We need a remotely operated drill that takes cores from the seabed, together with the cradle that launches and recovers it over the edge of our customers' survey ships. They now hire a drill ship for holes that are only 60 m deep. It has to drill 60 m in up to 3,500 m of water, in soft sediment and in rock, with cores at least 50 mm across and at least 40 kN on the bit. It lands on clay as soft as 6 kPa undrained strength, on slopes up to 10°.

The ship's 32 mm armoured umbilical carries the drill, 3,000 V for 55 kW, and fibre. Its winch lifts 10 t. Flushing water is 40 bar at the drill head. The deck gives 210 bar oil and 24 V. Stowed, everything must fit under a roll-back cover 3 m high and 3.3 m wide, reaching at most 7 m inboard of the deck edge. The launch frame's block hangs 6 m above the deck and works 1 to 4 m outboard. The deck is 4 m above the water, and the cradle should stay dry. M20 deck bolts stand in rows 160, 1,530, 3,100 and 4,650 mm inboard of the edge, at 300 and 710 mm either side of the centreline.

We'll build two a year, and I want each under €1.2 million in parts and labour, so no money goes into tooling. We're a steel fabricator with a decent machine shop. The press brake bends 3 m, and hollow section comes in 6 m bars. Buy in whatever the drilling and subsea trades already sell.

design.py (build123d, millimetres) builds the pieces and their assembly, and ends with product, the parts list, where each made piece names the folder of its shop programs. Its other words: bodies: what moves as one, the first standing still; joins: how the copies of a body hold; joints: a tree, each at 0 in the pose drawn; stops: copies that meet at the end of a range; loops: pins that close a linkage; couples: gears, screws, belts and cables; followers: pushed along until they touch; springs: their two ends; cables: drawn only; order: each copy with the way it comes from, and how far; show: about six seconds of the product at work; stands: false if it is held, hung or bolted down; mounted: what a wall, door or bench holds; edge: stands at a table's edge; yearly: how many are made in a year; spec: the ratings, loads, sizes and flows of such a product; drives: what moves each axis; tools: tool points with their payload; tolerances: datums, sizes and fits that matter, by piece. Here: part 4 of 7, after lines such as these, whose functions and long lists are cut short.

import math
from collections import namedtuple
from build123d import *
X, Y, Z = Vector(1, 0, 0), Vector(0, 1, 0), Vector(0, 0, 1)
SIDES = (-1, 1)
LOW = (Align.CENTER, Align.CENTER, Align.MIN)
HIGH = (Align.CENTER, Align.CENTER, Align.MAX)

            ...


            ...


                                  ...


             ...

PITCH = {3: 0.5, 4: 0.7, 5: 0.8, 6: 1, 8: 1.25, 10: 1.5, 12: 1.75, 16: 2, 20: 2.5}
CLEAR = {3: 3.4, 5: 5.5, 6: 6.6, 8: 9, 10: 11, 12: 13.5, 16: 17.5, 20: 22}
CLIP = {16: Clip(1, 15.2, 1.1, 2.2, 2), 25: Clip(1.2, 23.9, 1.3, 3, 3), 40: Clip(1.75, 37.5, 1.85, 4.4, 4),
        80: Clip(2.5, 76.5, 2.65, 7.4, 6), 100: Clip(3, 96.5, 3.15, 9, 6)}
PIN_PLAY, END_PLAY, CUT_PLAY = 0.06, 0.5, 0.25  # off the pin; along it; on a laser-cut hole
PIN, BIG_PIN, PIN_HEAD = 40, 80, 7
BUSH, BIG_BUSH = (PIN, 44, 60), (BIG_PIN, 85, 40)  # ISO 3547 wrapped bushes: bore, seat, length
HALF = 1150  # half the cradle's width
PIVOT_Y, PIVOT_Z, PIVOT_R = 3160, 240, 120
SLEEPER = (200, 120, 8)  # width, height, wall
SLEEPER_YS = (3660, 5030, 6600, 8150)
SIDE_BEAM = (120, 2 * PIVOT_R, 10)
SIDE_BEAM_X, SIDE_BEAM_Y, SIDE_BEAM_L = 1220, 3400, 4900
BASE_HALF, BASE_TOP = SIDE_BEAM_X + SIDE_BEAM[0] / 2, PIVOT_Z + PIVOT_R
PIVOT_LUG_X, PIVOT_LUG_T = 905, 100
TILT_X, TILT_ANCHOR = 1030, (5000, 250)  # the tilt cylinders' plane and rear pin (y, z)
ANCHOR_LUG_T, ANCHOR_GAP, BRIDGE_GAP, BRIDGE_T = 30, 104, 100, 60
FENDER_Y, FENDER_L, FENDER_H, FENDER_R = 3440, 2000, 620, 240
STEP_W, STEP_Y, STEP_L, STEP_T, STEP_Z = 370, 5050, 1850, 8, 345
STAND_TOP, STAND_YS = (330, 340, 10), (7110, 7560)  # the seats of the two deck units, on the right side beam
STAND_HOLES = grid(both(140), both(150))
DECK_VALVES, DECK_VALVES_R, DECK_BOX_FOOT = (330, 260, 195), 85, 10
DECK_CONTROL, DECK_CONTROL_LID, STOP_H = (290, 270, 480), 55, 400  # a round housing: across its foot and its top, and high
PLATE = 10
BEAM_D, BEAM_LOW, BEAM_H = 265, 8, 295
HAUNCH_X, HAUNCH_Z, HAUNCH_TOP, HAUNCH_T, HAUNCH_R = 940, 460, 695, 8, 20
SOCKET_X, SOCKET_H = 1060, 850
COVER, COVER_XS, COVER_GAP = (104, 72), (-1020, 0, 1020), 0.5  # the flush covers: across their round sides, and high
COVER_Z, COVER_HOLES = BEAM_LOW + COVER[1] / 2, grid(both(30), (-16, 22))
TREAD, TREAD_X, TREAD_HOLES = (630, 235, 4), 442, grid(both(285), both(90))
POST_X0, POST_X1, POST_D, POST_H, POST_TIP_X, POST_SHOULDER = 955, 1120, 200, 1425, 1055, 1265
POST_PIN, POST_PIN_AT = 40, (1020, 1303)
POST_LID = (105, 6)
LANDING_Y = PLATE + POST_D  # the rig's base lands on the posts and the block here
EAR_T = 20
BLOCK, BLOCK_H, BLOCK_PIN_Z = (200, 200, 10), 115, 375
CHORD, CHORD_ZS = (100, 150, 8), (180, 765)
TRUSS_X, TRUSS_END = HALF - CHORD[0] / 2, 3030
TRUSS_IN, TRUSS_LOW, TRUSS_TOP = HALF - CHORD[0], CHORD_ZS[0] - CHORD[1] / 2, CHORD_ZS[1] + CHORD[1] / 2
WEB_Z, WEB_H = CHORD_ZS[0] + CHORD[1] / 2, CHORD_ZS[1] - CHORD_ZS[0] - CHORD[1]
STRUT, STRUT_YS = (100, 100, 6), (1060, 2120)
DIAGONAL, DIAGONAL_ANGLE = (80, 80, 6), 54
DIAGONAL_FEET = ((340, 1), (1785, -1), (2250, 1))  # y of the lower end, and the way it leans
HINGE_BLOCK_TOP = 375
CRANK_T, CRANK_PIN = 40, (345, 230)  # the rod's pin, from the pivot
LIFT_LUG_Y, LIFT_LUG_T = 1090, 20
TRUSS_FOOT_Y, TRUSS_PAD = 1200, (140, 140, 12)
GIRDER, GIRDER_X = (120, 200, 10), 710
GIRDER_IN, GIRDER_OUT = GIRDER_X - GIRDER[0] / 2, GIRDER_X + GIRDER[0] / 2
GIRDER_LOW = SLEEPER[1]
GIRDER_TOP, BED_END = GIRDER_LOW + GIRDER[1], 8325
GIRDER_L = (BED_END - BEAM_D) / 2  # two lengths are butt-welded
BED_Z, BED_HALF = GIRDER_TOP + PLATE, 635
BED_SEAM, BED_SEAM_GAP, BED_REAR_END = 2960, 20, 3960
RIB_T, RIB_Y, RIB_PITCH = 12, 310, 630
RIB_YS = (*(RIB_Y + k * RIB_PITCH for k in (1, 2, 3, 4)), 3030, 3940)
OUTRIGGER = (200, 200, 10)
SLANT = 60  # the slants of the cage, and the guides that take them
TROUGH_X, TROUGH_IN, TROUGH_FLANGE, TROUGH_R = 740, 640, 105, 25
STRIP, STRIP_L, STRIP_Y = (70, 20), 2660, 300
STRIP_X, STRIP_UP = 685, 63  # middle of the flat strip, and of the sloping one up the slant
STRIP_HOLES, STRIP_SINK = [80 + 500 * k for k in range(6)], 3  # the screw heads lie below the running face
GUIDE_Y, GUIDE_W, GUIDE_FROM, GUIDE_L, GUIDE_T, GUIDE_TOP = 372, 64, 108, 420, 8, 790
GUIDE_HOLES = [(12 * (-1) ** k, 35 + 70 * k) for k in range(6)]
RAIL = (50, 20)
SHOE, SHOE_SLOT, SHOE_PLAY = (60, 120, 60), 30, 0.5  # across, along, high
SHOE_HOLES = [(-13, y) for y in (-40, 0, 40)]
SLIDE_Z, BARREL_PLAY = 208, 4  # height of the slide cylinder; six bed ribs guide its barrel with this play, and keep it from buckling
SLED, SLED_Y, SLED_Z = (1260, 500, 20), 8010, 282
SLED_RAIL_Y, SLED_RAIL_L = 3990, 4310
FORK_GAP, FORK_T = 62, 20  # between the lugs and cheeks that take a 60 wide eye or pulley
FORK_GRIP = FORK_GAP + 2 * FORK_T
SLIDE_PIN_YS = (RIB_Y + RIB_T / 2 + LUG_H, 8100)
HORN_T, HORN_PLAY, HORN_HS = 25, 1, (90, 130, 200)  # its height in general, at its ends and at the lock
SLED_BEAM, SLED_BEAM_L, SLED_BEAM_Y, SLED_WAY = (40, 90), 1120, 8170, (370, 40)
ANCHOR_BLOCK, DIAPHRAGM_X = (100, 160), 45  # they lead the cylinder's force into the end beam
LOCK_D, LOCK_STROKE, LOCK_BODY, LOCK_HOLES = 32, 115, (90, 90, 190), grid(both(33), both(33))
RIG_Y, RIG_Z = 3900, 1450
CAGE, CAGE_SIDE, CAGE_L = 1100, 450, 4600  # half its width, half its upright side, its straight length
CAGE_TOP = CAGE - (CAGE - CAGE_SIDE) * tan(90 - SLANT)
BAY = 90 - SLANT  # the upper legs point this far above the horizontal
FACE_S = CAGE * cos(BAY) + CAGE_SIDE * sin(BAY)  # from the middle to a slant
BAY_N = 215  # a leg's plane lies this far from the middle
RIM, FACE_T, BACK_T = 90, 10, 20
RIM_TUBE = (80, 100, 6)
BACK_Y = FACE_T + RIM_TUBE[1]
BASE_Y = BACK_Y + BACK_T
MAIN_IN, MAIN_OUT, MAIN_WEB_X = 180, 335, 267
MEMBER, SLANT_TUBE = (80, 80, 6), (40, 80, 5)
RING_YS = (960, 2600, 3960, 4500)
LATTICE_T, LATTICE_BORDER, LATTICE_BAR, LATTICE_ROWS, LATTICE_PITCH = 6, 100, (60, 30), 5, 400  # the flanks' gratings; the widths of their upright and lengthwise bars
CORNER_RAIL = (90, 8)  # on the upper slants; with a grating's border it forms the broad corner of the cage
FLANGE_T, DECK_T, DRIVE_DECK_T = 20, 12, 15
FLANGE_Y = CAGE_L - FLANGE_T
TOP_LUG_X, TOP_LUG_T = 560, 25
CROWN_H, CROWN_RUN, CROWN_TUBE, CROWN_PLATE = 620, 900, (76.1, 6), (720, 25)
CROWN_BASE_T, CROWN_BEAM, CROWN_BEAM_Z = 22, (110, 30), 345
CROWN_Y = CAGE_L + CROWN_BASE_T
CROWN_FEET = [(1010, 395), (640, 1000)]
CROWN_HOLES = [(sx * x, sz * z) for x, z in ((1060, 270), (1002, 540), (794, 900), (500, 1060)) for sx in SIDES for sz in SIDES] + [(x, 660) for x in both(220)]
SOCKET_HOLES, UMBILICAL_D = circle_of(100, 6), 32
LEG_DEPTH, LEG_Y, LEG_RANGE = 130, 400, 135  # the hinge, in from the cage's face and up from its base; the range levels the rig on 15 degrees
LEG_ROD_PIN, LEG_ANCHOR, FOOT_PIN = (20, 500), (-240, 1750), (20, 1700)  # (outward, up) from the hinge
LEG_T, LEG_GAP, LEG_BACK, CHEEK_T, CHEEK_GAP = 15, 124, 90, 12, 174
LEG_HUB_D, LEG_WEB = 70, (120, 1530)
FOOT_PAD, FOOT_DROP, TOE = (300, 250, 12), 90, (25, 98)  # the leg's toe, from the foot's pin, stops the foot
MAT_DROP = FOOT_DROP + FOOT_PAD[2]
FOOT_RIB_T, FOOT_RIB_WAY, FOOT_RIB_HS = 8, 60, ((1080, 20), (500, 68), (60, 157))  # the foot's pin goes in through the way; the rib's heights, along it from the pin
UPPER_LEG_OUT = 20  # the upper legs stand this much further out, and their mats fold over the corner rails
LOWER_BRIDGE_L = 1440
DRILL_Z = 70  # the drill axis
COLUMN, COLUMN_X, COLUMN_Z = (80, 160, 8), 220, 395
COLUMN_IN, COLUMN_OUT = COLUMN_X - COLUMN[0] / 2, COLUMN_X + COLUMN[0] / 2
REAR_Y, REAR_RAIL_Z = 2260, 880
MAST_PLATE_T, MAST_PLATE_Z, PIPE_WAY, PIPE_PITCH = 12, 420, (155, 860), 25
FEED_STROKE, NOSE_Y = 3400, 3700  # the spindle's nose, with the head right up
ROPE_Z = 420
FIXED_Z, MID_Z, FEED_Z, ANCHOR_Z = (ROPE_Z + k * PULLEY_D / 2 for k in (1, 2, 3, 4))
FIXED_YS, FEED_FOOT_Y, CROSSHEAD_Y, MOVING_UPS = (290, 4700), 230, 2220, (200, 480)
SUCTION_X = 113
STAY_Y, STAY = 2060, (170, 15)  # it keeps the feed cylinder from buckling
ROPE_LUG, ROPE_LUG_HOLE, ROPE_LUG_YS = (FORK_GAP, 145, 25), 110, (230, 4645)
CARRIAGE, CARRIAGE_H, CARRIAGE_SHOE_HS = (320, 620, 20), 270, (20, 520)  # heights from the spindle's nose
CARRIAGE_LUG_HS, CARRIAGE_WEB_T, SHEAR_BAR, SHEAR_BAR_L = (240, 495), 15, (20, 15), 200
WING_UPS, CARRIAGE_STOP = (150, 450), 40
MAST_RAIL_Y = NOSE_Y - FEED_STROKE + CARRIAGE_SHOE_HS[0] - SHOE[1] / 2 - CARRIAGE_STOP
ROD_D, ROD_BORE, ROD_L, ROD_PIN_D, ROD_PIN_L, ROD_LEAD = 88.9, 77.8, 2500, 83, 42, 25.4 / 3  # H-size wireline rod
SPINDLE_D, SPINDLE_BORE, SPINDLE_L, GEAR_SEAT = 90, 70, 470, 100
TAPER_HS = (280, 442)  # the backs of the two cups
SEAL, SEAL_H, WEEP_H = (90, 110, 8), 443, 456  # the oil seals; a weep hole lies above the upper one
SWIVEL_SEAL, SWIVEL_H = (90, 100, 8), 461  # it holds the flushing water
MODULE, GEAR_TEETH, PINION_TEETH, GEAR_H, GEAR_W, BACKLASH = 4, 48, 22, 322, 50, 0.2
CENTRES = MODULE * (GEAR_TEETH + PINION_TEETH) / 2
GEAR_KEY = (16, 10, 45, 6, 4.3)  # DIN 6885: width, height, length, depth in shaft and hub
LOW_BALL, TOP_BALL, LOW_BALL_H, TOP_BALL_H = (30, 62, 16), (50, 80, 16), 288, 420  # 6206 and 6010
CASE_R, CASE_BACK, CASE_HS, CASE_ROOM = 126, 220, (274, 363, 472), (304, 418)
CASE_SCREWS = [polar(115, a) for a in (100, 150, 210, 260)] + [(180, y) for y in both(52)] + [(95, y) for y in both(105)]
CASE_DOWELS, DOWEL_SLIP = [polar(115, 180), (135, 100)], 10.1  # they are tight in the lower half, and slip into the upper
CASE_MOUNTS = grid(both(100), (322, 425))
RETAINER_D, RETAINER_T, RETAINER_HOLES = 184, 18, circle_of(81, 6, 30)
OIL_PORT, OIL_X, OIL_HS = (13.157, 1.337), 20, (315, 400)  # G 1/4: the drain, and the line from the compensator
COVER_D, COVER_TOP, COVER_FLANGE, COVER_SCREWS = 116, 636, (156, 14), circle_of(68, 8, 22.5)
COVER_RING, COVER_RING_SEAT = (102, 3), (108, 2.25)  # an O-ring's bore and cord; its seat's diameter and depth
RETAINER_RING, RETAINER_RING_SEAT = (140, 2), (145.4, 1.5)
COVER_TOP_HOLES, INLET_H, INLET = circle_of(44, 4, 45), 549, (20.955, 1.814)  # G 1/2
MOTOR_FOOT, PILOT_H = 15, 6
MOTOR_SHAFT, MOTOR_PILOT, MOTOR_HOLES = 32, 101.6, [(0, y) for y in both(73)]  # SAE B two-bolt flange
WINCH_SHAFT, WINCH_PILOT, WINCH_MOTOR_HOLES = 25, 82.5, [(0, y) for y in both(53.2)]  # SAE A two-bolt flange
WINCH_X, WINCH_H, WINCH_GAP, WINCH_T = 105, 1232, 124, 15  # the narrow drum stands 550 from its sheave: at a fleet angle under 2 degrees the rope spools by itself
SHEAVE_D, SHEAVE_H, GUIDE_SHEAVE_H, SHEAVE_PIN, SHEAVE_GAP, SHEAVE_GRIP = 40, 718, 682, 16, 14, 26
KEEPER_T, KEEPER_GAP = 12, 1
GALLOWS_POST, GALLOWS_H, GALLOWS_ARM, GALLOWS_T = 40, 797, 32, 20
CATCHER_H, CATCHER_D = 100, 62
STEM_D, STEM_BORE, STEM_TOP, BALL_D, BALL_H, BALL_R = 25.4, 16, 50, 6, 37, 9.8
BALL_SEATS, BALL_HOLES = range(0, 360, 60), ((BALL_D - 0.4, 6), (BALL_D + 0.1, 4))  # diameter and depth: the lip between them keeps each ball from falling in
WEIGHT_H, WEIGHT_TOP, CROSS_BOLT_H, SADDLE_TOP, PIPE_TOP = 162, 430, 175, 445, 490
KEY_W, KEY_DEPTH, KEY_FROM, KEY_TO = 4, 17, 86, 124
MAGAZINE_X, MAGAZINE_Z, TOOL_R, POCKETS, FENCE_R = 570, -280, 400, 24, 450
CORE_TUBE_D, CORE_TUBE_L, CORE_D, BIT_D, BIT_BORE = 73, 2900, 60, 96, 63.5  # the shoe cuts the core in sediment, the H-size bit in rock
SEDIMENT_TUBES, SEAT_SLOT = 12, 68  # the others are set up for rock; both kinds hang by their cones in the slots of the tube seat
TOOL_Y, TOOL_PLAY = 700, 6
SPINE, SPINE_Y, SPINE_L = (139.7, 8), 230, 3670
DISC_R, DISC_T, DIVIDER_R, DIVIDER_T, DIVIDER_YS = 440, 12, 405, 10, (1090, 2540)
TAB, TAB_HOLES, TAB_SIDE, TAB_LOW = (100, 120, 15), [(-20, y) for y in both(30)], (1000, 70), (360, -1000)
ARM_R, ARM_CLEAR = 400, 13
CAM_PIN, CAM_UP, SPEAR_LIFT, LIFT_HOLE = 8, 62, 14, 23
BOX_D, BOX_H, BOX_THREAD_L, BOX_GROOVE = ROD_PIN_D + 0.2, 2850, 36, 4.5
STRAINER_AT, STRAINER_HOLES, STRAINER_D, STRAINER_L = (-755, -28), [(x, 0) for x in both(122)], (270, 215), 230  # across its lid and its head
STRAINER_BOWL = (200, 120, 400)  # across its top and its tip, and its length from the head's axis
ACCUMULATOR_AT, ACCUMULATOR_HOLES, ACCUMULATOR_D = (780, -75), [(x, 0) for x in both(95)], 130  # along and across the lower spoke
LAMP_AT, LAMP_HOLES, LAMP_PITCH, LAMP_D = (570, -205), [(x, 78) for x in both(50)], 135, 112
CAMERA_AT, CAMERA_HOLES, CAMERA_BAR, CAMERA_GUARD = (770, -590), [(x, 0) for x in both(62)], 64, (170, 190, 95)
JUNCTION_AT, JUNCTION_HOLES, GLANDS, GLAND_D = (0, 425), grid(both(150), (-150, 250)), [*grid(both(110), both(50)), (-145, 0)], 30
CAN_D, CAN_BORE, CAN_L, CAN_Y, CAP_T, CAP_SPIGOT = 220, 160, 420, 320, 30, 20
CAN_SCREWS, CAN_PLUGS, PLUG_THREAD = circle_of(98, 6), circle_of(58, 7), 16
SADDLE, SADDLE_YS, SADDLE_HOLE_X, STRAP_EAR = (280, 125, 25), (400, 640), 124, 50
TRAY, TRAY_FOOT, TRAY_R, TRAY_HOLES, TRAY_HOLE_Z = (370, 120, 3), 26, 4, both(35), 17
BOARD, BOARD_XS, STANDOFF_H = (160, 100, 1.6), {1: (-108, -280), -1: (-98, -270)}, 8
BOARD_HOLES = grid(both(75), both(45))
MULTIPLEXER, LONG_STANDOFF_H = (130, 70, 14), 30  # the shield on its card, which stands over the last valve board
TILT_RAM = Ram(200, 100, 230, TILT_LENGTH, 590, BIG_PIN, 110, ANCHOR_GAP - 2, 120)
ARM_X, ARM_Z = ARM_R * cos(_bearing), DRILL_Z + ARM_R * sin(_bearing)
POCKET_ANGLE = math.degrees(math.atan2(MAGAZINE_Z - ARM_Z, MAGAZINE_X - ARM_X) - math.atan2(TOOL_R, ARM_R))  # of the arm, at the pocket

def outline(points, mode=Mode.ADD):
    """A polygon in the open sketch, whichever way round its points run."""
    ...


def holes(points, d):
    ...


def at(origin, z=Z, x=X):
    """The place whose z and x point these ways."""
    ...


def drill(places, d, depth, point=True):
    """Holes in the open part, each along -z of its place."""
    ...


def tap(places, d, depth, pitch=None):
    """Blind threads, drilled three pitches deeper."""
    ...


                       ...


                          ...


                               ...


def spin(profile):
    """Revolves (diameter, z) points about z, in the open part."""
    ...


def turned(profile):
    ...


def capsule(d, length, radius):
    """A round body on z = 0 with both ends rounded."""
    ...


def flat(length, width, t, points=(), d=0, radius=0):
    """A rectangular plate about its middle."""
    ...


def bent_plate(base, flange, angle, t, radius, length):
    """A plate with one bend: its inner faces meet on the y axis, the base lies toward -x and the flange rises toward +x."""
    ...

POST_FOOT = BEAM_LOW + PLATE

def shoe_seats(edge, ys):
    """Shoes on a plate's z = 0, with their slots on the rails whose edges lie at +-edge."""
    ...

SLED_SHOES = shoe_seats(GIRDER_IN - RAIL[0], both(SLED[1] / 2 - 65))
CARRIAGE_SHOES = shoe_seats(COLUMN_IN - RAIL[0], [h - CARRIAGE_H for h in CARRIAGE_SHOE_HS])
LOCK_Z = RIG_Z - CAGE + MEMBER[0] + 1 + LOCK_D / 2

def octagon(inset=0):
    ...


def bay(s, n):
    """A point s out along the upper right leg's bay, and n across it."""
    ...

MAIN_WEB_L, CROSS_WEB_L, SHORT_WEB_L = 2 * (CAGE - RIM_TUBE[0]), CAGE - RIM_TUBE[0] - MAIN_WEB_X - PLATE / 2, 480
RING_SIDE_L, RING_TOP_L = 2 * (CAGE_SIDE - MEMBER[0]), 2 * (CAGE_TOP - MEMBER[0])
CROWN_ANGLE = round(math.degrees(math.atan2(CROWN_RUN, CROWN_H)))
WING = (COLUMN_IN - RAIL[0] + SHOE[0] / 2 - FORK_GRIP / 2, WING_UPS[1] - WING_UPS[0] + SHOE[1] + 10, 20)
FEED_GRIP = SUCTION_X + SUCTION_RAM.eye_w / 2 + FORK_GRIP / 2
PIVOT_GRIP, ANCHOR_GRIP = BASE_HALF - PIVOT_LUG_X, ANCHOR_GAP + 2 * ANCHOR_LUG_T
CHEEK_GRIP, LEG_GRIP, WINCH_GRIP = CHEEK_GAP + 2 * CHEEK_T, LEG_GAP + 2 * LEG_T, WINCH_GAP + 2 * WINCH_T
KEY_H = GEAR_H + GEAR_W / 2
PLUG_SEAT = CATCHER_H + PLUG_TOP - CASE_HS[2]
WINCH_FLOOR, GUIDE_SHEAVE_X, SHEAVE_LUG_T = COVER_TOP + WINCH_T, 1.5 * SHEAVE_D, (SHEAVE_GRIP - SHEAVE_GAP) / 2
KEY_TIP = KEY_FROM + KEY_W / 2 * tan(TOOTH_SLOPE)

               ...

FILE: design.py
def make_strainer():
    """Its round head stands on its bolted lid; the sea comes in through the slots of the tapering bowl, which points to +y, and leaves along +z."""
    (lid, head), (top, tip, length) = STRAINER_D, STRAINER_BOWL
    with BuildPart() as bowl:
        spin([(0, 0), (top, 0), (top, 130), (tip, length), (0, length)])
        fillet(bowl.edges().filter_by(GeomType.CIRCLE).sort_by(Axis.Z)[-1], 45)
        with PolarLocations((top + tip) / 4, 6), Locations(Pos(0, 0, (130 + length) / 2) * Rot(0, -8, 0)):
            Box(16, 12, 170, mode=Mode.SUBTRACT)
    with BuildPart() as strainer:
        spin([(0, 4), (head - 30, 4), (head - 22, 0), (lid, 0), (lid, 8), (head, 8), (head, STRAINER_L), (0, STRAINER_L)])
        fillet(strainer.edges().filter_by(GeomType.CIRCLE).sort_by(Axis.Z)[-1], 10)
        with Locations(at((0, 0, STRAINER_L / 2), Y)):
            add(bowl.part)
        Cylinder(24, STRAINER_L + 30, align=LOW)
        drill(on_top(circle_of(STRAINER_HOLES[1][0], 12), 8), CLEAR[8], 8, point=False)
    return strainer.part


def make_accumulator():
    """Two diaphragm flasks and a gauge on a valve block, which hang toward +y from its foot."""
    with BuildPart() as unit:
        add(flat(220, 50, 8, ACCUMULATOR_HOLES, CLEAR[8], 10))
        with BuildSketch():
            with Locations((0, 20)):
                RectangleRounded(160, 90, 12)
        extrude(amount=110)
        with Locations(*[at((x, 55, 80), Y) for x in both(ACCUMULATOR_D / 2 + 3)]):
            add(capsule(ACCUMULATOR_D, 150, 55))
        with Locations((0, 85, -20)):
            add(capsule(64, 45, 6))
    return unit.part

def make_lamp_bar():
    """Three round lamps in an open frame."""
    places = [(k * LAMP_PITCH, 0) for k in (-1, 0, 1)]
    with BuildPart() as lamps:
        add(flat(130, 180, 6, LAMP_HOLES, CLEAR[8], 8))
        add(flat(3 * LAMP_PITCH + 10, LAMP_D + 20, 70, radius=12))
        with BuildSketch(Plane.XY.offset(10)):
            RectangleRounded(3 * LAMP_PITCH - 2, LAMP_D + 8, 6)
        extrude(amount=60, mode=Mode.SUBTRACT)
        with Locations(*places):
            add(turned([(0, 0), (LAMP_D - 16, 0), (LAMP_D - 16, 60), (LAMP_D, 66), (LAMP_D, 84), (LAMP_D - 6, 87), (LAMP_D - 26, 87), (40, 55), (0, 55)]))
    return lamps.part


def make_camera():
    """A round housing with a domed port, in a guard of four posts and two frames."""
    w, d, h = CAMERA_GUARD
    with BuildPart() as camera:
        with BuildSketch(Plane.XY, Plane.XY.offset(h - 6)):
            RectangleRounded(w, d, 14)
            RectangleRounded(w - 28, d - 28, 6, mode=Mode.SUBTRACT)
        extrude(amount=6)
        add(flat(w - 4, CAMERA_BAR, 6, CAMERA_HOLES, CLEAR[8]))
        with GridLocations(w - 18, d - 18, 2, 2):
            Cylinder(5, h, align=LOW)
        spin([(0, 0), (96, 0), (96, 50), (104, 50), (104, 62), (76, 62), (76, h - 5), (0, h - 5)])
        fillet(camera.edges().filter_by(GeomType.CIRCLE).filter_by_position(Axis.Z, h - 5.1, h - 4.9), 26)
    return camera.part


def make_junction_box():
    """The terminal case with its lid; above it lies the round housing of the sensors, on a row of glands."""
    with BuildPart() as box:
        with BuildSketch():
            with Locations((0, 50)):
                RectangleRounded(335, 435, 12)
            holes(JUNCTION_HOLES, CLEAR[8])
        extrude(amount=8)
        with Locations((0, -30)):
            add(flat(330, 210, 76, radius=30))
            add(flat(310, 190, 92, radius=24))
        fillet(box.edges().group_by(Axis.Z)[-1], 12)
        with Locations(at((-150, 175, 52), X, Y)):
            add(capsule(96, 300, 25))
        with Locations(*[at((60 * k, 70, 52), Y) for k in (-1.5, -0.5, 0.5, 1.5)]):
            Cylinder(14, 70, align=LOW)
    return box.part


def make_pressure_housing():
    with BuildPart() as can:
        e = 1.5
        spin([(CAN_BORE + 2 * e, 0), (CAN_D, 0), (CAN_D, CAN_L), (CAN_BORE + 2 * e, CAN_L), (CAN_BORE, CAN_L - 2 * e), (CAN_BORE, 2 * e)])
        tap(on_top(CAN_SCREWS, CAN_L) + beneath(CAN_SCREWS), 8, 16)
    return can.part


CAP_RING = (152, 4)  # O-ring, bore and cord


def can_cap(plugs):
    spigot, groove = CAN_BORE - 0.1, CAN_BORE - 6.4
    with BuildPart() as cap:
        spin([(0, -CAP_SPIGOT), (spigot - 2, -CAP_SPIGOT), (spigot, 1 - CAP_SPIGOT), (spigot, -13.4), (groove, -13.4), (groove, -8), (spigot, -8), (spigot, 0), (CAN_D, 0), (CAN_D, CAP_T - 1),
              (CAN_D - 2, CAP_T), (0, CAP_T)])
        drill(on_top(CAN_SCREWS, CAP_T), CLEAR[8], CAP_T, point=False)
        if plugs:
            drill(on_top(CAN_PLUGS, CAP_T), PLUG_THREAD - PITCH[PLUG_THREAD], CAP_T + CAP_SPIGOT, point=False)
            drill(on_top(CAN_PLUGS, CAP_T), PLUG_THREAD, 22, point=False)
            tap(beneath([(TRAY_HOLE_Z + TRAY[2] / 2, y) for y in TRAY_HOLES], -CAP_SPIGOT), 6, 12)
    return cap.part


def make_blind_cap(): return can_cap(False)
def make_connector_cap(): return can_cap(True)


def make_connector():
    return turned([(0, -18), (PLUG_THREAD, -18), (PLUG_THREAD, 0), (30, 0), (30, 14), (24, 14), (24, 20), (32, 20), (32, 48), (18, 66), (0, 66)])


def make_housing_saddle():
    """It insulates the titanium from the steel; its origin is the housing's axis."""
    with BuildPart() as saddle:
        with BuildSketch():
            with Locations((0, -SADDLE[1])):
                Rectangle(SADDLE[0], SADDLE[1] - 2, align=(Align.CENTER, Align.MIN))
            holes([(0, 0)], CAN_D)
        extrude(amount=SADDLE[2])
        drill([at((x, -SADDLE[1], SADDLE[2] / 2), -Y) for x in both(SADDLE_HOLE_X)], CLEAR[12], SADDLE[1], point=False)
    return saddle.part


def make_housing_strap():
    """Its screws are tightened to 10 N m only, which the acetal bears for good."""
    with BuildPart() as strap:
        with BuildSketch() as face:
            outline([(-SADDLE[0] / 2, -2), (SADDLE[0] / 2, -2), (SADDLE[0] / 2, -STRAP_EAR), (111, -STRAP_EAR), (111, -90), (60, -135), (-60, -135), (-111, -90), (-111, -STRAP_EAR), (-SADDLE[0] / 2, -STRAP_EAR)])
            holes([(0, 0)], CAN_D)
        extrude(amount=SADDLE[2])
        drill([at((x, -STRAP_EAR, SADDLE[2] / 2), -Y) for x in both(SADDLE_HOLE_X)], CLEAR[12], STRAP_EAR, point=False)
    return strap.part


def make_tray():
    """Its foot is screwed to the connector cap, and the boards stand on both faces."""
    length, width, t = TRAY
    with BuildPart() as tray:
        add(bent_plate(length, TRAY_FOOT, 90, t, TRAY_R, width))
        drill(on_top([(bx + x, y) for xs in BOARD_XS.values() for bx in xs for x, y in BOARD_HOLES], 0), 3, t, point=False)
        drill([at((t, y, TRAY_HOLE_Z), X, Y) for y in TRAY_HOLES], CLEAR[6], t, point=False)
    return tray.part


def make_standoff(height=STANDOFF_H):
    with BuildPart() as standoff:
        with BuildSketch():
            RegularPolygon(2.75, 6, major_radius=False)
        extrude(amount=height)
        Cylinder(1.5, 5, align=HIGH)
        drill(on_top([(0, 0)], height), 3, 6, point=False)
    return standoff.part


def make_valve_board():
    return flat(*BOARD, BOARD_HOLES, 3.2)


def make_multiplexer():
    with BuildPart() as card:
        add(flat(*BOARD, BOARD_HOLES, 3.2))
        with Locations((0, 0, BOARD[2])):
            Box(*MULTIPLEXER, align=LOW)
    return card.part


# ================================================================ where the copies stand; left comes before right
def across(x, y, t, side=1, z=0):
    """For a plate drawn in (x, z) that fills y to y + t; the left one is turned over."""
    return at((x, y + t, z), -Y, X) if side > 0 else at((-x, y, z), Y, -X)


def along(x, t, side=1, y=0, z=0):
    """For a plate drawn in (y, z) that fills x to x + t on that side."""
    return at((x if side > 0 else -x - t, y, z), X, Y)


def lengthwise(x, y, z): return at((x, y, z), Y, -X)
def crosswise(x, y, z): return at((x, y, z), X, Y)
def upright(x, y, z): return at((x, y, z), Z, -X)
def facing(side): return Rot(0, 0, 90 - 90 * side)
def on(frames, *places): return [f * p for f in (frames if isinstance(frames, list) else [frames]) for p in places]
def screwed(frames, points, z): return on(frames, *on_top(points, z))
def clips(pins, d, grip): return on(pins, Pos(0, 0, -grip - END_PLAY - CLIP[d].t))


def ram_places(foot, eye, pin):
    """Barrel and rod between two pins."""
    return [at(p, pin, Vector(eye) - Vector(foot)) for p in (foot, eye)]


AT = {}

# ---- deck base
AT["Sleeper"] = [crosswise(-BASE_HALF, y, SLEEPER[1] / 2) for y in SLEEPER_YS]
AT["Side beam"] = [lengthwise(s * SIDE_BEAM_X, SIDE_BEAM_Y, PIVOT_Z) for s in SIDES]
AT["Inner beam"] = [lengthwise(s * (PIVOT_LUG_X - SIDE_BEAM[0] / 2), SIDE_BEAM_Y, PIVOT_Z) for s in SIDES]
AT["Anchor bridge"] = [across((PIVOT_LUG_X + BASE_HALF - SIDE_BEAM[0]) / 2, TILT_ANCHOR[0] + BRIDGE_GAP, BRIDGE_T, s, PIVOT_Z) for s in SIDES]
AT["Base nose"] = [along(BASE_HALF - SIDE_BEAM[0], SIDE_BEAM[0], s, PIVOT_Y, PIVOT_Z) for s in SIDES]
AT["Pivot lug"] = [along(PIVOT_LUG_X, PIVOT_LUG_T, s, PIVOT_Y, PIVOT_Z) for s in SIDES]
AT["Anchor lug"] = [along(x, ANCHOR_LUG_T, s, *TILT_ANCHOR) for s in SIDES for x in (TILT_X - ANCHOR_GRIP / 2, TILT_X + ANCHOR_GAP / 2)]
AT["Fender"] = [at((SIDE_BEAM_X, FENDER_Y, BASE_TOP), Z, Y)]
AT["Step"] = [Pos(BASE_HALF + STEP_W / 2, STEP_Y + STEP_L / 2, STEP_Z - STEP_T)]
AT["Step leg"] = [upright(BASE_HALF + STEP_W - 40, y, 0) for y in (STEP_Y + 40, STEP_Y + STEP_L - 40)]
AT["Stand top"] = [Pos(SIDE_BEAM_X, y, BASE_TOP) for y in STAND_YS]
AT["Deck valve box"], AT["Deck control box"] = ([p * Pos(0, 0, STAND_TOP[2])] for p in AT["Stand top"])
AT["Stop button"] = on(AT["Deck control box"], at((0, DECK_CONTROL[0] / 2 + 5, STOP_H), Y))
AT["Deck box screw"] = screwed(AT["Stand top"], STAND_HOLES, STAND_TOP[2] + DECK_BOX_FOOT)
CRANK_AT = (PIVOT_Y + CRANK_PIN[0], PIVOT_Z + CRANK_PIN[1])
AT["Tilt cylinder barrel"], AT["Tilt cylinder rod"] = map(list, zip(*[ram_places((s * TILT_X, *TILT_ANCHOR), (s * TILT_X, *CRANK_AT), X) for s in SIDES]))
AT["Pivot pin"] = [at((s * BASE_HALF, PIVOT_Y, PIVOT_Z), s * X, Y) for s in SIDES]
AT["Anchor pin"] = [at((s * (TILT_X - ANCHOR_GRIP / 2), *TILT_ANCHOR), -s * X, Y) for s in SIDES]
AT["Crank pin"] = [at((s * (TILT_X - TILT_RAM.eye_w / 2), *CRANK_AT), -s * X, Y) for s in SIDES]
AT["Circlip 80"] = clips(AT["Pivot pin"], BIG_PIN, PIVOT_GRIP) + clips(AT["Anchor pin"], BIG_PIN, ANCHOR_GRIP) + clips(AT["Crank pin"], BIG_PIN, TILT_RAM.eye_w)

# ---- cradle
AT["Beam face"] = [across(0, 0, PLATE)]
AT["Beam back"] = [across(0, BEAM_D - PLATE, PLATE)]
AT["Beam floor"] = [Pos(0, BEAM_D / 2, BEAM_LOW)]
AT["Beam side"] = [along(HALF - PLATE, PLATE, s, BEAM_D / 2, (SOCKET_H + BEAM_LOW) / 2) for s in SIDES]
AT["Diaphragm"] = [along(DIAPHRAGM_X, PLATE, s, BEAM_D / 2, (BEAM_H + BEAM_LOW) / 2) for s in SIDES]
AT["Beam top"] = [Pos(0, BEAM_D / 2, BEAM_H - PLATE)]
AT["Haunch"] = [at((s * HAUNCH_X, BEAM_D / 2, HAUNCH_Z), (-s, 0, 1), (s, 0, 1)) for s in SIDES]
AT["Beam cover"] = [across(x, 0, PLATE, z=COVER_Z) for x in COVER_XS]
AT["Cover seat"] = [across(0, PLATE, PLATE, z=COVER_Z)]
AT["Beam cover bolt"] = screwed(AT["Beam cover"], COVER_HOLES, PLATE)
AT["Tread plate"] = [Pos(s * TREAD_X, BEAM_D / 2, BEAM_H) for s in SIDES]
AT["Tread screw"] = screwed(AT["Tread plate"], TREAD_HOLES, TREAD[2])
POST_MID = PLATE + POST_D / 2
POST_SLOPE = Vector(POST_X0 - POST_TIP_X, 0, POST_SHOULDER - POST_H).normalized()
AT["Post cheek"] = [across(POST_X0, y, PLATE, s) for s in SIDES for y in (PLATE, POST_D)]
AT["Post outer"] = [along(POST_X1 - PLATE, PLATE, s, POST_MID, (POST_H + POST_FOOT) / 2) for s in SIDES]
AT["Post inner"] = [along(POST_X0, PLATE, s, POST_MID, (POST_SHOULDER + POST_FOOT) / 2) for s in SIDES]
AT["Post lid"] = [at((s * POST_TIP_X, POST_MID, POST_H), (s * POST_SLOPE.Z, 0, -POST_SLOPE.X), (s * POST_SLOPE.X, 0, POST_SLOPE.Z)) * Pos(57, 0, -15) for s in SIDES]
AT["Post pin"] = [at((x, LANDING_Y, z), -Y) for x, z in ((-POST_PIN_AT[0], POST_PIN_AT[1]), POST_PIN_AT, (0, BLOCK_PIN_Z))]
AT["Post eye"] = [across(POST_X1 - 22, PLATE, PLATE, z=POST_H + 24)]
AT["Ear"] = [at((-HALF, 0, SOCKET_H + EAR_T), -Z, -X), Pos(HALF, 0, SOCKET_H)]
AT["Block"] = [Pos(0, POST_MID, BEAM_H)]
AT["Block lid"] = [Pos(0, POST_MID, BEAM_H + BLOCK_H - 12)]
AT["Chord"] = [lengthwise(s * TRUSS_X, BEAM_D, z) for s in SIDES for z in CHORD_ZS]
AT["Strut"] = [upright(s * TRUSS_X, y, WEB_Z) for s in SIDES for y in STRUT_YS]
AT["Diagonal"] = [at((s * TRUSS_X, y, WEB_Z), (0, k * sin(DIAGONAL_ANGLE), cos(DIAGONAL_ANGLE)), (0, k * cos(DIAGONAL_ANGLE), -sin(DIAGONAL_ANGLE))) for s in SIDES for y, k in DIAGONAL_FEET]
AT["End post"] = [upright(s * TRUSS_X, TRUSS_END + CHORD[1] / 2, HINGE_BLOCK_TOP) for s in SIDES]
AT["End post cap"] = [Pos(s * TRUSS_X, TRUSS_END + CHORD[1] / 2, TRUSS_TOP - POST_LID[1]) for s in SIDES]
AT["Hinge block"] = [along(TRUSS_IN, CHORD[0], s, PIVOT_Y, PIVOT_Z) for s in SIDES]
AT["Crank"] = [along(TRUSS_IN - CRANK_T, CRANK_T, s, PIVOT_Y, PIVOT_Z) for s in SIDES]
AT["Bush 80"] = [along(HALF - BIG_BUSH[2], BIG_BUSH[2], s, PIVOT_Y, PIVOT_Z) for s in SIDES] + on(AT["Crank"], Pos(), Pos(*CRANK_PIN, 0))
AT["Lift lug"] = [across(HALF, LIFT_LUG_Y, LIFT_LUG_T, s, TRUSS_TOP) for s in SIDES]
AT["Truss foot"] = [upright(s * TRUSS_X, TRUSS_FOOT_Y, BEAM_LOW + TRUSS_PAD[2]) for s in SIDES]
AT["Truss pad"] = [Pos(s * TRUSS_X, TRUSS_FOOT_Y, BEAM_LOW) for s in SIDES]
GIRDER_Z = GIRDER_LOW + GIRDER[1] / 2
AT["Girder"] = [lengthwise(s * GIRDER_X, BEAM_D + k * GIRDER_L, GIRDER_Z) for k in (0, 1) for s in SIDES]
AT["Outrigger"] = [crosswise(x, TRUSS_END - OUTRIGGER[0] / 2, GIRDER_Z) for x in (-TRUSS_IN, GIRDER_OUT)]
AT["Bed rib"] = [across(0, y - RIB_T / 2, RIB_T, z=GIRDER_LOW) for y in (*RIB_YS, SLED_RAIL_Y + SLED_RAIL_L + RIB_T / 2)]
AT["Anchor rib"] = [across(0, RIB_Y - RIB_T / 2, RIB_T, z=GIRDER_LOW)]
AT["Anchor block"] = [across(0, BEAM_D, RIB_Y - RIB_T / 2 - BEAM_D, z=SLIDE_Z)]
AT["Bed plate"] = [Pos(0, BEAM_D - PLATE, GIRDER_TOP)]
AT["Rear bed plate"] = [Pos(0, BED_SEAM + BED_SEAM_GAP, GIRDER_TOP)]
AT["Trough"] = [Pos(s * TROUGH_X, STRIP_Y + STRIP_L / 2 + k * (STRIP_L + BED_SEAM_GAP), BED_Z) * facing(s) for s in SIDES for k in range(3)]
AT["Bed strip"] = on(AT["Trough"], Pos(STRIP_X - TROUGH_X, -STRIP_L / 2, 0), Rot(0, -SLANT, 0) * Pos(STRIP_UP, -STRIP_L / 2, 0))
GUIDE_YS = [GUIDE_Y + k * RIB_PITCH for k in range(4)]
AT["Guide strip"] = [Pos(s * TROUGH_X, y, BED_Z) * facing(s) * Rot(0, -SLANT, 0) * Pos(GUIDE_FROM, 0, 0) * Rot(0, 0, -90) for s in SIDES for y in GUIDE_YS]
AT["Guide flange"] = on(AT["Guide strip"], Pos(0, GUIDE_L / 2, -PLATE))
AT["Guide rib"] = [across(GIRDER_OUT, y + dy, GUIDE_T, s) for s in SIDES for y in GUIDE_YS for dy in (-GUIDE_W / 2, GUIDE_W / 2 - GUIDE_T)]
AT["Strip screw"] = screwed(AT["Bed strip"], [(0, y) for y in STRIP_HOLES], STRIP[1] - STRIP_SINK) + screwed(AT["Guide strip"], GUIDE_HOLES, STRIP[1] - STRIP_SINK)

# ---- slide
FORK_XS = (-FORK_GRIP / 2, FORK_GAP / 2)
SLED_UNDER = at((0, SLED_Y, SLED_Z), -Z)
HORN_YS = (RIG_Y + RING_YS[2] - HORN_PLAY - HORN_T, RIG_Y + RING_YS[2] + MEMBER[0] + HORN_PLAY)
AT["Sled rail"] = [lengthwise(s * (GIRDER_IN - RAIL[0] / 2), SLED_RAIL_Y, SLED_Z - SHOE[2] / 2) for s in SIDES]
AT["Sled"] = [Pos(0, SLED_Y, SLED_Z)]
AT["Ram lug"] = [at((x, y, SLIDE_Z), X, way) for y, way in zip(SLIDE_PIN_YS, (-Z, -Y)) for x in FORK_XS]
AT["Horn"] = [across(0, y, HORN_T, z=LOCK_Z) for y in HORN_YS]
AT["Sled beam"] = [crosswise(-SLED_BEAM_L / 2, SLED_BEAM_Y, SLED_Z + SLED[2] + SLED_BEAM[1] / 2)]
AT["Lock cylinder"] = AT["Lock bolt"] = [at((0, HORN_YS[1] + HORN_T, LOCK_Z), Y)]
AT["Lock screw"] = screwed(AT["Lock cylinder"], LOCK_HOLES, 15)
AT["Slide cylinder barrel"], AT["Slide cylinder rod"] = ([p] for p in ram_places((0, SLIDE_PIN_YS[0], SLIDE_Z), (0, SLIDE_PIN_YS[1], SLIDE_Z), X))

# ---- cage
RIG = Pos(0, RIG_Y, RIG_Z)
RIM_Y = FACE_T + RIM_TUBE[1] / 2


def standing(x, y, z, toward=X):
    """In the rig, with z up the drill axis."""
    return RIG * at((x, y, z), Y, toward)


def rim_place(i, j):
    (x0, z0), (x1, z1) = (octagon(RIM_TUBE[0] / 2)[k] for k in (i, j))
    run = Vector(x1 - x0, 0, z1 - z0)
    out = run.cross(Y)
    return RIG * at((x0, RIM_Y, z0), run, out if out.dot(Vector(x0, 0, z0)) > 0 else -out)


def web_place(side, x, z, angle):
    return RIG * at((side * x, RIM_Y, z), (side * cos(angle), 0, sin(angle)), Y)


def slant_place(y, sx, sz, x=CAGE - SLANT_TUBE[0] / 2 / cos(BAY), z=CAGE_SIDE):
    foot = (sx * x, y + MEMBER[0] / 2, sz * z)
    return RIG * at(foot, (-sx * sin(BAY), 0, sz * cos(BAY)), (sx * cos(BAY), 0, sz * sin(BAY)))


def crown_place(x, z):
    inward = Vector(-x, 0, -z).normalized()
    return RIG * at((x, CROWN_Y, z), inward * sin(CROWN_ANGLE) + Y * cos(CROWN_ANGLE), inward * cos(CROWN_ANGLE) - Y * sin(CROWN_ANGLE))


MEMBER_X = CAGE - MEMBER[0] / 2
MEMBERS = [(CAGE_TOP - MEMBER[0] / 2, -MEMBER_X), (MEMBER_X, MEMBER[0] / 2 - CAGE_SIDE), (MEMBER_X, CAGE_SIDE - MEMBER[0] / 2), (CAGE_TOP - MEMBER[0] / 2, MEMBER_X)]
# The lowest ring is open where the legs swing out; in the second, bridges lie behind the folded feet.
RING_TOPS = [(k, sz) for k in range(4) for sz in SIDES if k > 1 or sz > 0]
RING_SLANTS = [(k, sx, sz) for k in range(4) for sx in SIDES for sz in SIDES if k > 1 or sz < 0]
DECK_YS = [y + MEMBER[0] for y in RING_YS[:2]]
TAB_Y = RING_YS[2] + MEMBER[0]
DRIVE_DECK_TOP = TAB_Y + TAB[2] + DRIVE_DECK_T
AT["Base face"] = on(RIG, across(0, 0, FACE_T))
AT["Centre plate"] = on(RIG, across(0, FACE_T, FACE_T))
AT["Base back"] = on(RIG, across(0, BACK_Y, BACK_T))
AT["Rim side"] = [rim_place(6, 5), rim_place(1, 2)]
AT["Rim slant"] = [rim_place(6, 7), rim_place(5, 4), rim_place(1, 0), rim_place(2, 3)]
AT["Rim top"] = [rim_place(0, 7), rim_place(3, 4)]
AT["Main web"] = [web_place(s, MAIN_WEB_X, -MAIN_WEB_L / 2, 90) for s in SIDES]
AT["Cross web"] = [web_place(s, *p) for s in SIDES for p in ((MAIN_WEB_X + PLATE / 2, -420, 0), (MAIN_WEB_X + PLATE / 2, -28, 0), (*bay(320, -43), BAY))]
AT["Short web"] = [web_place(s, *bay(605, 472), BAY) for s in SIDES] + [web_place(1, -SHORT_WEB_L / 2, z, 0) for z in (-684, 222, 731)]
AT["Top lug"] = [RIG * along(TOP_LUG_X - TOP_LUG_T / 2, TOP_LUG_T, s, BASE_Y / 2, CAGE + 48) for s in SIDES]
AT["Member"] = [standing(s * x, BASE_Y, z, s * Z) for s in SIDES for x, z in MEMBERS]
AT["Ring side"] = [RIG * at((s * MEMBER_X, y + MEMBER[0] / 2, -RING_SIDE_L / 2), Z, -s * Y) for y in RING_YS for s in SIDES]
AT["Ring top"] = [RIG * at((-RING_TOP_L / 2, RING_YS[k] + MEMBER[0] / 2, sz * MEMBER_X), X, sz * Y) for k, sz in RING_TOPS]
AT["Ring slant"] = [slant_place(RING_YS[k], sx, sz) for k, sx, sz in RING_SLANTS]
AT["Upper bridge"] = [slant_place(RING_YS[1], s, 1, CAGE - MEMBER[0], CAGE_SIDE - MEMBER[0] / 2) for s in SIDES]
AT["Lower bridge"] = [RIG * at((-LOWER_BRIDGE_L / 2, RING_YS[1] + MEMBER[0] / 2, MEMBER[0] - MEMBER_X), X, -Y)]
AT["Left lattice"], AT["Right lattice"] = (on(RIG, along(CAGE, LATTICE_T, s)) for s in SIDES)
AT["Corner rail"] = [standing(s * CAGE, 0, CAGE_SIDE, (-s * cos(SLANT), 0, sin(SLANT))) * Pos(CORNER_RAIL[0] / 2, s * CORNER_RAIL[1] / 2, 0) for s in SIDES]
AT["Fence deck"] = [RIG * across(0, y, DECK_T, s) for y in DECK_YS for s in SIDES]
AT["Deck tab"] = [standing(s * x, TAB_Y, z, way) for s in SIDES for (x, z), way in ((TAB_SIDE, s * X), (TAB_LOW, -Z))]
AT["Drive deck"] = on(RIG, across(0, TAB_Y + TAB[2], DRIVE_DECK_T))
AT["Drive deck screw"] = screwed(AT["Deck tab"], TAB_HOLES, TAB[2] + DRIVE_DECK_T)
AT["Top flange"] = on(RIG, across(0, FLANGE_Y, FLANGE_T))
AT["Crown base"] = on(RIG, across(0, CAGE_L, CROWN_BASE_T))
AT["Crown beam"] = on(RIG, crosswise(-COLUMN_OUT, CROWN_Y + CROWN_BEAM[0] / 2, CROWN_BEAM_Z))
AT["Crown tube"] = [crown_place(sx * x, sz * z) for x, z in CROWN_FEET for sx in SIDES for sz in SIDES]
AT["Crown plate"] = [standing(0, CROWN_Y + CROWN_H, 0)]
AT["Crown screw"] = [standing(x, CROWN_Y, z) for x, z in CROWN_HOLES]
AT["Umbilical socket"] = on(AT["Crown plate"], Pos(0, 0, CROWN_PLATE[1]))
AT["Socket screw"] = screwed(AT["Umbilical socket"], SOCKET_HOLES, 24)
AT["Bend limiter"] = on(AT["Umbilical socket"], Pos(0, 0, 150))

# ---- legs: left, right, and the one on the bed's side
LEG_X, LEG_Z = bay(FACE_S - LEG_DEPTH + UPPER_LEG_OUT, BAY_N)
LEGS = [RIG * at((x, LEG_Y, z), out.cross(Y), out) for x, z, out in
        (*[(s * LEG_X, LEG_Z, Vector(s * cos(BAY), 0, sin(BAY))) for s in SIDES], (0, LEG_DEPTH - CAGE, -Z))]


def leg_pins(points, grip):
    return [leg * at((*p, way * grip / 2), way * Z) for leg, way in zip(LEGS, (1, -1, 1)) for p in points]


AT["Leg cheek"] = on(LEGS, Pos(0, 0, -CHEEK_GRIP / 2), Pos(0, 0, CHEEK_GAP / 2))
AT["Leg plate"] = on(LEGS, Pos(0, 0, -LEG_GRIP / 2), Pos(0, 0, LEG_GAP / 2))
AT["Leg web"] = on(LEGS, at((LEG_BACK - PLATE, sum(LEG_WEB) / 2, 0), X, -Z))
AT["Leg hub"] = on(LEGS, Pos(0, 0, 0.5 - CHEEK_GAP / 2))
AT["Foot pad"], AT["Foot"] = (on(LEGS, at((FOOT_PIN[0] + drop, FOOT_PIN[1], 0), X, Y)) for drop in (FOOT_DROP, MAT_DROP))
AT["Foot rib"] = on(LEGS, *[at((*FOOT_PIN, z), Z, Y) for z in (-FOOT_PAD[1] / 2 - FOOT_RIB_T, FOOT_PAD[1] / 2)])
AT["Foot lug"] = on(LEGS, *[at((*FOOT_PIN, z), Z, Y) for z in (0.5 - LEG_GAP / 2, LEG_GAP / 2 - 0.5 - FORK_T)])
AT["Leg cylinder barrel"], AT["Leg cylinder rod"] = (on(LEGS, p) for p in ram_places(LEG_ANCHOR, LEG_ROD_PIN, Z))
AT["Cheek pin"] = leg_pins([(0, 0), LEG_ANCHOR], CHEEK_GRIP)
AT["Leg pin"] = leg_pins([LEG_ROD_PIN, FOOT_PIN], LEG_GRIP)

# ---- mast and feed
CARRIAGE_AT = RIG * Pos(0, NOSE_Y + CARRIAGE_H, DRILL_Z + CASE_BACK)
PULLEY_AT = [(FIXED_YS[0], FIXED_Z), *[(CROSSHEAD_Y + up, FEED_Z) for up in MOVING_UPS], (FIXED_YS[1], FIXED_Z)]
WING_Z = REAR_RAIL_Z - SHOE[2] / 2
AT["Mast column"] = [standing(s * COLUMN_X, BASE_Y, COLUMN_Z, -X) for s in SIDES]
AT["Rear column"] = [standing(s * COLUMN_X, REAR_Y, REAR_RAIL_Z, -X) for s in SIDES]
AT["Mast rail"] = [standing(s * (COLUMN_IN - RAIL[0] / 2), MAST_RAIL_Y, DRILL_Z + CASE_BACK + CARRIAGE[2] + SHOE[2] / 2) for s in SIDES]
AT["Carriage stop"] = on(AT["Mast rail"], Pos(0, -RAIL[1], 0))
AT["Rear rail"] = [standing(s * (COLUMN_IN - RAIL[0] / 2), REAR_Y, REAR_RAIL_Z) for s in SIDES]
AT["Left mast plate"], AT["Right mast plate"] = (on(RIG, along(COLUMN_OUT, MAST_PLATE_T, s)) for s in SIDES)
AT["Barrel stay"] = on(RIG, across(0, STAY_Y, STAY[1], z=FEED_Z))
AT["Foot cheek"] = [RIG * along(FORK_GAP / 2, FORK_T, s) for s in SIDES]
AT["Top cheek"] = [RIG * along(FORK_GAP / 2, FORK_T, s, CROWN_Y) for s in SIDES]
AT["Crosshead cheek"] = [RIG * along(FORK_GAP / 2, FORK_T, s, CROSSHEAD_Y, FEED_Z) for s in SIDES]
AT["Crosshead wing"] = [RIG * Pos(s * (FORK_GRIP + WING[0]) / 2, CROSSHEAD_Y + sum(WING_UPS) / 2, WING_Z - WING[2]) * facing(s) for s in SIDES]
AT["Pulley"] = [RIG * crosswise(0, y, z) for y, z in PULLEY_AT]
AT["Bush 40"] = on(AT["Pulley"], Pos(0, 0, -BUSH[2] / 2)) + on(AT["Leg hub"], Pos(), Pos(0, 0, CHEEK_GAP - 1 - BUSH[2]))
AT["Fork pin"] = [at((-FORK_GRIP / 2, y, SLIDE_Z), -X, Y) for y in SLIDE_PIN_YS] + [RIG * at((-FORK_GRIP / 2, y, z), -X, Y) for y, z in PULLEY_AT]
AT["Feed pin"] = [RIG * at((-FORK_GRIP / 2, y, FEED_Z), -X, Y) for y in (FEED_FOOT_Y, CROSSHEAD_Y)]
AT["Pin spacer"] = [RIG * crosswise(FORK_GRIP / 2, y, FEED_Z) for y in (FEED_FOOT_Y, CROSSHEAD_Y)]
AT["Circlip 40"] = clips(AT["Fork pin"], PIN, FORK_GRIP) + clips(AT["Feed pin"], PIN, FEED_GRIP) + clips(AT["Cheek pin"], PIN, CHEEK_GRIP) + clips(AT["Leg pin"], PIN, LEG_GRIP)
AT["Grease nipple"] = on(AT["Fork pin"] + AT["Feed pin"] + AT["Cheek pin"] + AT["Leg pin"], Pos(0, 0, PIN_HEAD))
AT["Feed cylinder barrel"], AT["Feed cylinder rod"] = (on(RIG, p) for p in ram_places((0, FEED_FOOT_Y, FEED_Z), (0, CROSSHEAD_Y, FEED_Z), X))
AT["Suction cylinder barrel"], AT["Suction cylinder rod"] = (on(RIG, p) for p in ram_places((SUCTION_X, FEED_FOOT_Y, FEED_Z), (SUCTION_X, CROSSHEAD_Y, FEED_Z), X))
AT["Carriage"] = [CARRIAGE_AT]
AT["Carriage web"] = [RIG * along(FORK_GAP / 2, CARRIAGE_WEB_T, s, NOSE_Y, DRILL_Z + CASE_BACK + CARRIAGE[2]) for s in SIDES]
AT["Shear bar"] = [RIG * crosswise(-SHEAR_BAR_L / 2, NOSE_Y + h + s * (SHEAR_BAR[0] / 2 + 0.1), DRILL_Z + CASE_BACK - SHEAR_BAR[1] / 2) for s, h in zip(SIDES, CASE_HS[::2])]

AT["Shoe"] = on(SLED_UNDER, *SLED_SHOES) + on(CARRIAGE_AT * Pos(0, 0, CARRIAGE[2]), *CARRIAGE_SHOES) + on(RIG * Pos(0, CROSSHEAD_Y, WING_Z), *shoe_seats(COLUMN_IN - RAIL[0], WING_UPS))
AT["Shoe screw"] = screwed(AT["Shoe"], SHOE_HOLES, SHOE[2])
# The lower rope runs from the first lug to the second, the upper one from the third to the fourth.
AT["Rope lug"] = [standing(0, ROPE_LUG_YS[0], ANCHOR_Z, -X), *[standing(0, NOSE_Y + h, ROPE_Z) for h in CARRIAGE_LUG_HS], standing(0, ROPE_LUG_YS[1], ANCHOR_Z, -X)]
AT["Rope stud"] = [lug * at((0, 0, ROPE_LUG[2] / 2), way * Z) for lug, way in zip(AT["Rope lug"], (1, -1, 1, -1))]
AT["Rope nut"] = on(AT["Rope stud"], Pos(0, 0, ROPE_LUG[2] / 2), at((0, 0, -ROPE_LUG[2] / 2), -Z))

# ---- power head
HEAD = standing(0, NOSE_Y, DRILL_Z, Z)
PINION_AT = HEAD * Pos(CENTRES, 0, 0) * Rot(0, 0, 180 / PINION_TEETH)
WINCH_AT = HEAD * at((WINCH_X, WINCH_GRIP / 2, WINCH_H), Y)
AT["Spindle"] = AT["Lower case"] = AT["Upper case"] = [HEAD]
AT["Spindle gear"] = on(HEAD, at((0, 0, GEAR_H), Z, Y))
AT["Gear key"] = on(HEAD, at((0, GEAR_SEAT / 2 - GEAR_KEY[3], KEY_H), Y, Z))
AT["Circlip 100"] = on(HEAD, Pos(0, 0, GEAR_H + GEAR_W + 0.1))
AT["Taper bearing cup"] = AT["Taper bearing cone"] = on(HEAD, Pos(0, 0, TAPER_HS[0]), at((0, 0, TAPER_HS[1]), -Z))
AT["Spindle seal"] = on(HEAD, Pos(0, 0, CASE_HS[0] - RETAINER_T + 5), at((0, 0, SEAL_H + SEAL[2]), -Z))
AT["Swivel seal"] = on(HEAD, Pos(0, 0, SWIVEL_H))
AT["Pinion"] = [PINION_AT]
AT["Lower pinion bearing outer"] = AT["Lower pinion bearing inner"] = on(PINION_AT, Pos(0, 0, LOW_BALL_H))
AT["Upper pinion bearing outer"] = AT["Upper pinion bearing inner"] = on(PINION_AT, Pos(0, 0, TOP_BALL_H))
AT["Case screw"] = screwed(HEAD, CASE_SCREWS, CASE_HS[2] - 12)
AT["Case dowel"] = screwed(HEAD, CASE_DOWELS, CASE_HS[1] - 15)
AT["Case mount screw"] = screwed(CARRIAGE_AT, [(y, h - CARRIAGE_H) for y, h in CASE_MOUNTS], CARRIAGE[2])
AT["Retainer"] = on(HEAD, Pos(0, 0, CASE_HS[0] - RETAINER_T))
AT["Retainer ring"] = on(HEAD, Pos(0, 0, CASE_HS[0] + RETAINER_RING_SEAT[1] / 2))
AT["Drain plug"], AT["Oil elbow"] = (on(HEAD, at((OIL_X, -s * CASE_R, h), -s * Y, Z)) for s, h in zip(SIDES, OIL_HS))
AT["Retainer screw"] = on(AT["Retainer"], *beneath(RETAINER_HOLES))
AT["Spindle motor"] = on(HEAD, Pos(CENTRES, 0, CASE_HS[2]))
AT["Spindle motor shaft"] = on(PINION_AT, Pos(0, 0, CASE_HS[2]))
AT["Spindle motor screw"] = screwed(AT["Spindle motor"], MOTOR_HOLES, MOTOR_FOOT)
AT["Head cover"] = on(HEAD, Pos(0, 0, CASE_HS[2]))
AT["Cover ring"] = on(AT["Head cover"], Pos(0, 0, -COVER_RING_SEAT[1] / 2))
AT["Head cover screw"] = screwed(AT["Head cover"], COVER_SCREWS, COVER_FLANGE[1])
AT["Top seal"] = on(AT["Head cover"], Pos(0, 0, PLUG_SEAT))
AT["Water elbow"] = on(HEAD, at((-COVER_D / 2, 0, INLET_H), -X, Z))
AT["Winch bed"] = on(HEAD, Pos(0, 0, COVER_TOP))
AT["Winch bed screw"] = screwed(AT["Winch bed"], COVER_TOP_HOLES, WINCH_T)
AT["Bush cheek"], AT["Motor cheek"] = ([HEAD * at((WINCH_X, y, WINCH_H), -Y)] for y in (-WINCH_GAP / 2, WINCH_GRIP / 2))
AT["Winch bush"] = AT["Bush cheek"]
AT["Gallows"] = on(HEAD, at((0, GALLOWS_T / 2, WINCH_FLOOR), -Y))
AT["Drum"] = on(HEAD, at((WINCH_X, 0, WINCH_H), Y))
AT["Winch motor"] = AT["Winch motor shaft"] = [WINCH_AT]
AT["Winch motor screw"] = screwed(WINCH_AT, WINCH_MOTOR_HOLES, MOTOR_FOOT)
AT["Sheave lug"] = [HEAD * at((GUIDE_SHEAVE_X, y, GUIDE_SHEAVE_H), -Y) for y in (-SHEAVE_GAP / 2, SHEAVE_GRIP / 2)]
AT["Rope keeper"] = on(HEAD, at((GUIDE_SHEAVE_X, KEEPER_T / 2, GUIDE_SHEAVE_H), -Y))
AT["Load cell"] = on(HEAD, Pos(SHEAVE_D / 2, 0, GALLOWS_H))
AT["Load cell screw"] = on(AT["Load cell"], Pos(0, 0, GALLOWS_ARM))
AT["Sheave"] = on(HEAD, at((GUIDE_SHEAVE_X, 0, GUIDE_SHEAVE_H), Y), at((SHEAVE_D / 2, 0, SHEAVE_H), Y))
AT["Sheave pin"] = on(AT["Sheave"], Pos(0, 0, SHEAVE_GRIP / 2))
AT["Circlip 16"] = clips(AT["Sheave pin"], SHEAVE_PIN, SHEAVE_GRIP)

# ---- catcher
CATCHER = HEAD * Pos(0, 0, CATCHER_H)
for _name in ("Ball seat", "Guide tube", "Ferrule", "Push rod", "Weight rod", "Saddle", "Connecting pipe", "Seal plug"):
    AT[_name] = [CATCHER]
AT["Guide key"] = on(CATCHER, at((CATCHER_D / 2 - 1 - KEY_DEPTH / 2, 0, KEY_TIP), Z, -Y))
AT["Latch ball"] = on(CATCHER, *round_about(BALL_R, BALL_H, BALL_SEATS))
AT["Latch spring"] = on(CATCHER, Pos(0, 0, STEM_TOP))
AT["Cross bolt"] = on(CATCHER, at((0, CATCHER_D / 2 - 12, CROSS_BOLT_H), Y))
AT["Plug spring"] = on(CATCHER, Pos(0, 0, SADDLE_TOP + 4))
AT["Plug ring"] = on(CATCHER, Pos(0, 0, PIPE_TOP - 3.85))

# ---- magazines: rods on the left, inner tubes on the right
POCKET = Vector(ARM_X + ARM_R * cos(POCKET_ANGLE) - MAGAZINE_X, 0, ARM_Z + ARM_R * sin(POCKET_ANGLE) - MAGAZINE_Z)
MAGAZINES = [standing(s * MAGAZINE_X, 0, MAGAZINE_Z, (s * POCKET.X, 0, POCKET.Z)) for s in SIDES]
STATIONS = [Rot(0, 0, 360 * k / POCKETS) * Pos(TOOL_R, 0, TOOL_Y) for k in range(POCKETS)]
AT["Spine"] = on(MAGAZINES, Pos(0, 0, SPINE_Y))
AT["Journal"] = AT["Spine"]
AT["Journal seat"] = AT["Journal bush"] = on(MAGAZINES, Pos(0, 0, BASE_Y))
AT["Drive hub"] = on(MAGAZINES, Pos(0, 0, SPINE_Y + SPINE_L))
AT["End disc"] = [m * Pos(0, 0, TOOL_Y + h) for m, h in zip(MAGAZINES, (-DISC_T, CORE_TUBE_L + SPEAR_LIFT + TOOL_PLAY))]
AT["Rod stop"], AT["Barrel stop"] = (on(MAGAZINES[0], Pos(0, 0, TOOL_Y + h + ROD_PIN_L + TOOL_PLAY)) for h in (ROD_L, BOX_H))
AT["Tube seat"] = on(MAGAZINES[1], Pos(0, 0, TOOL_Y + cone_h(SEAT_SLOT) - DISC_T))
AT["Rod divider"], AT["Tube divider"] = (on(m, *[Pos(0, 0, y) for y in DIVIDER_YS]) for m in MAGAZINES)
AT["Rod clip ring"], AT["Tube clip ring"] = (on(m * Pos(0, 0, DIVIDER_YS[1] + DIVIDER_T), Pos(), Rot(0, 0, 180)) for m in MAGAZINES)
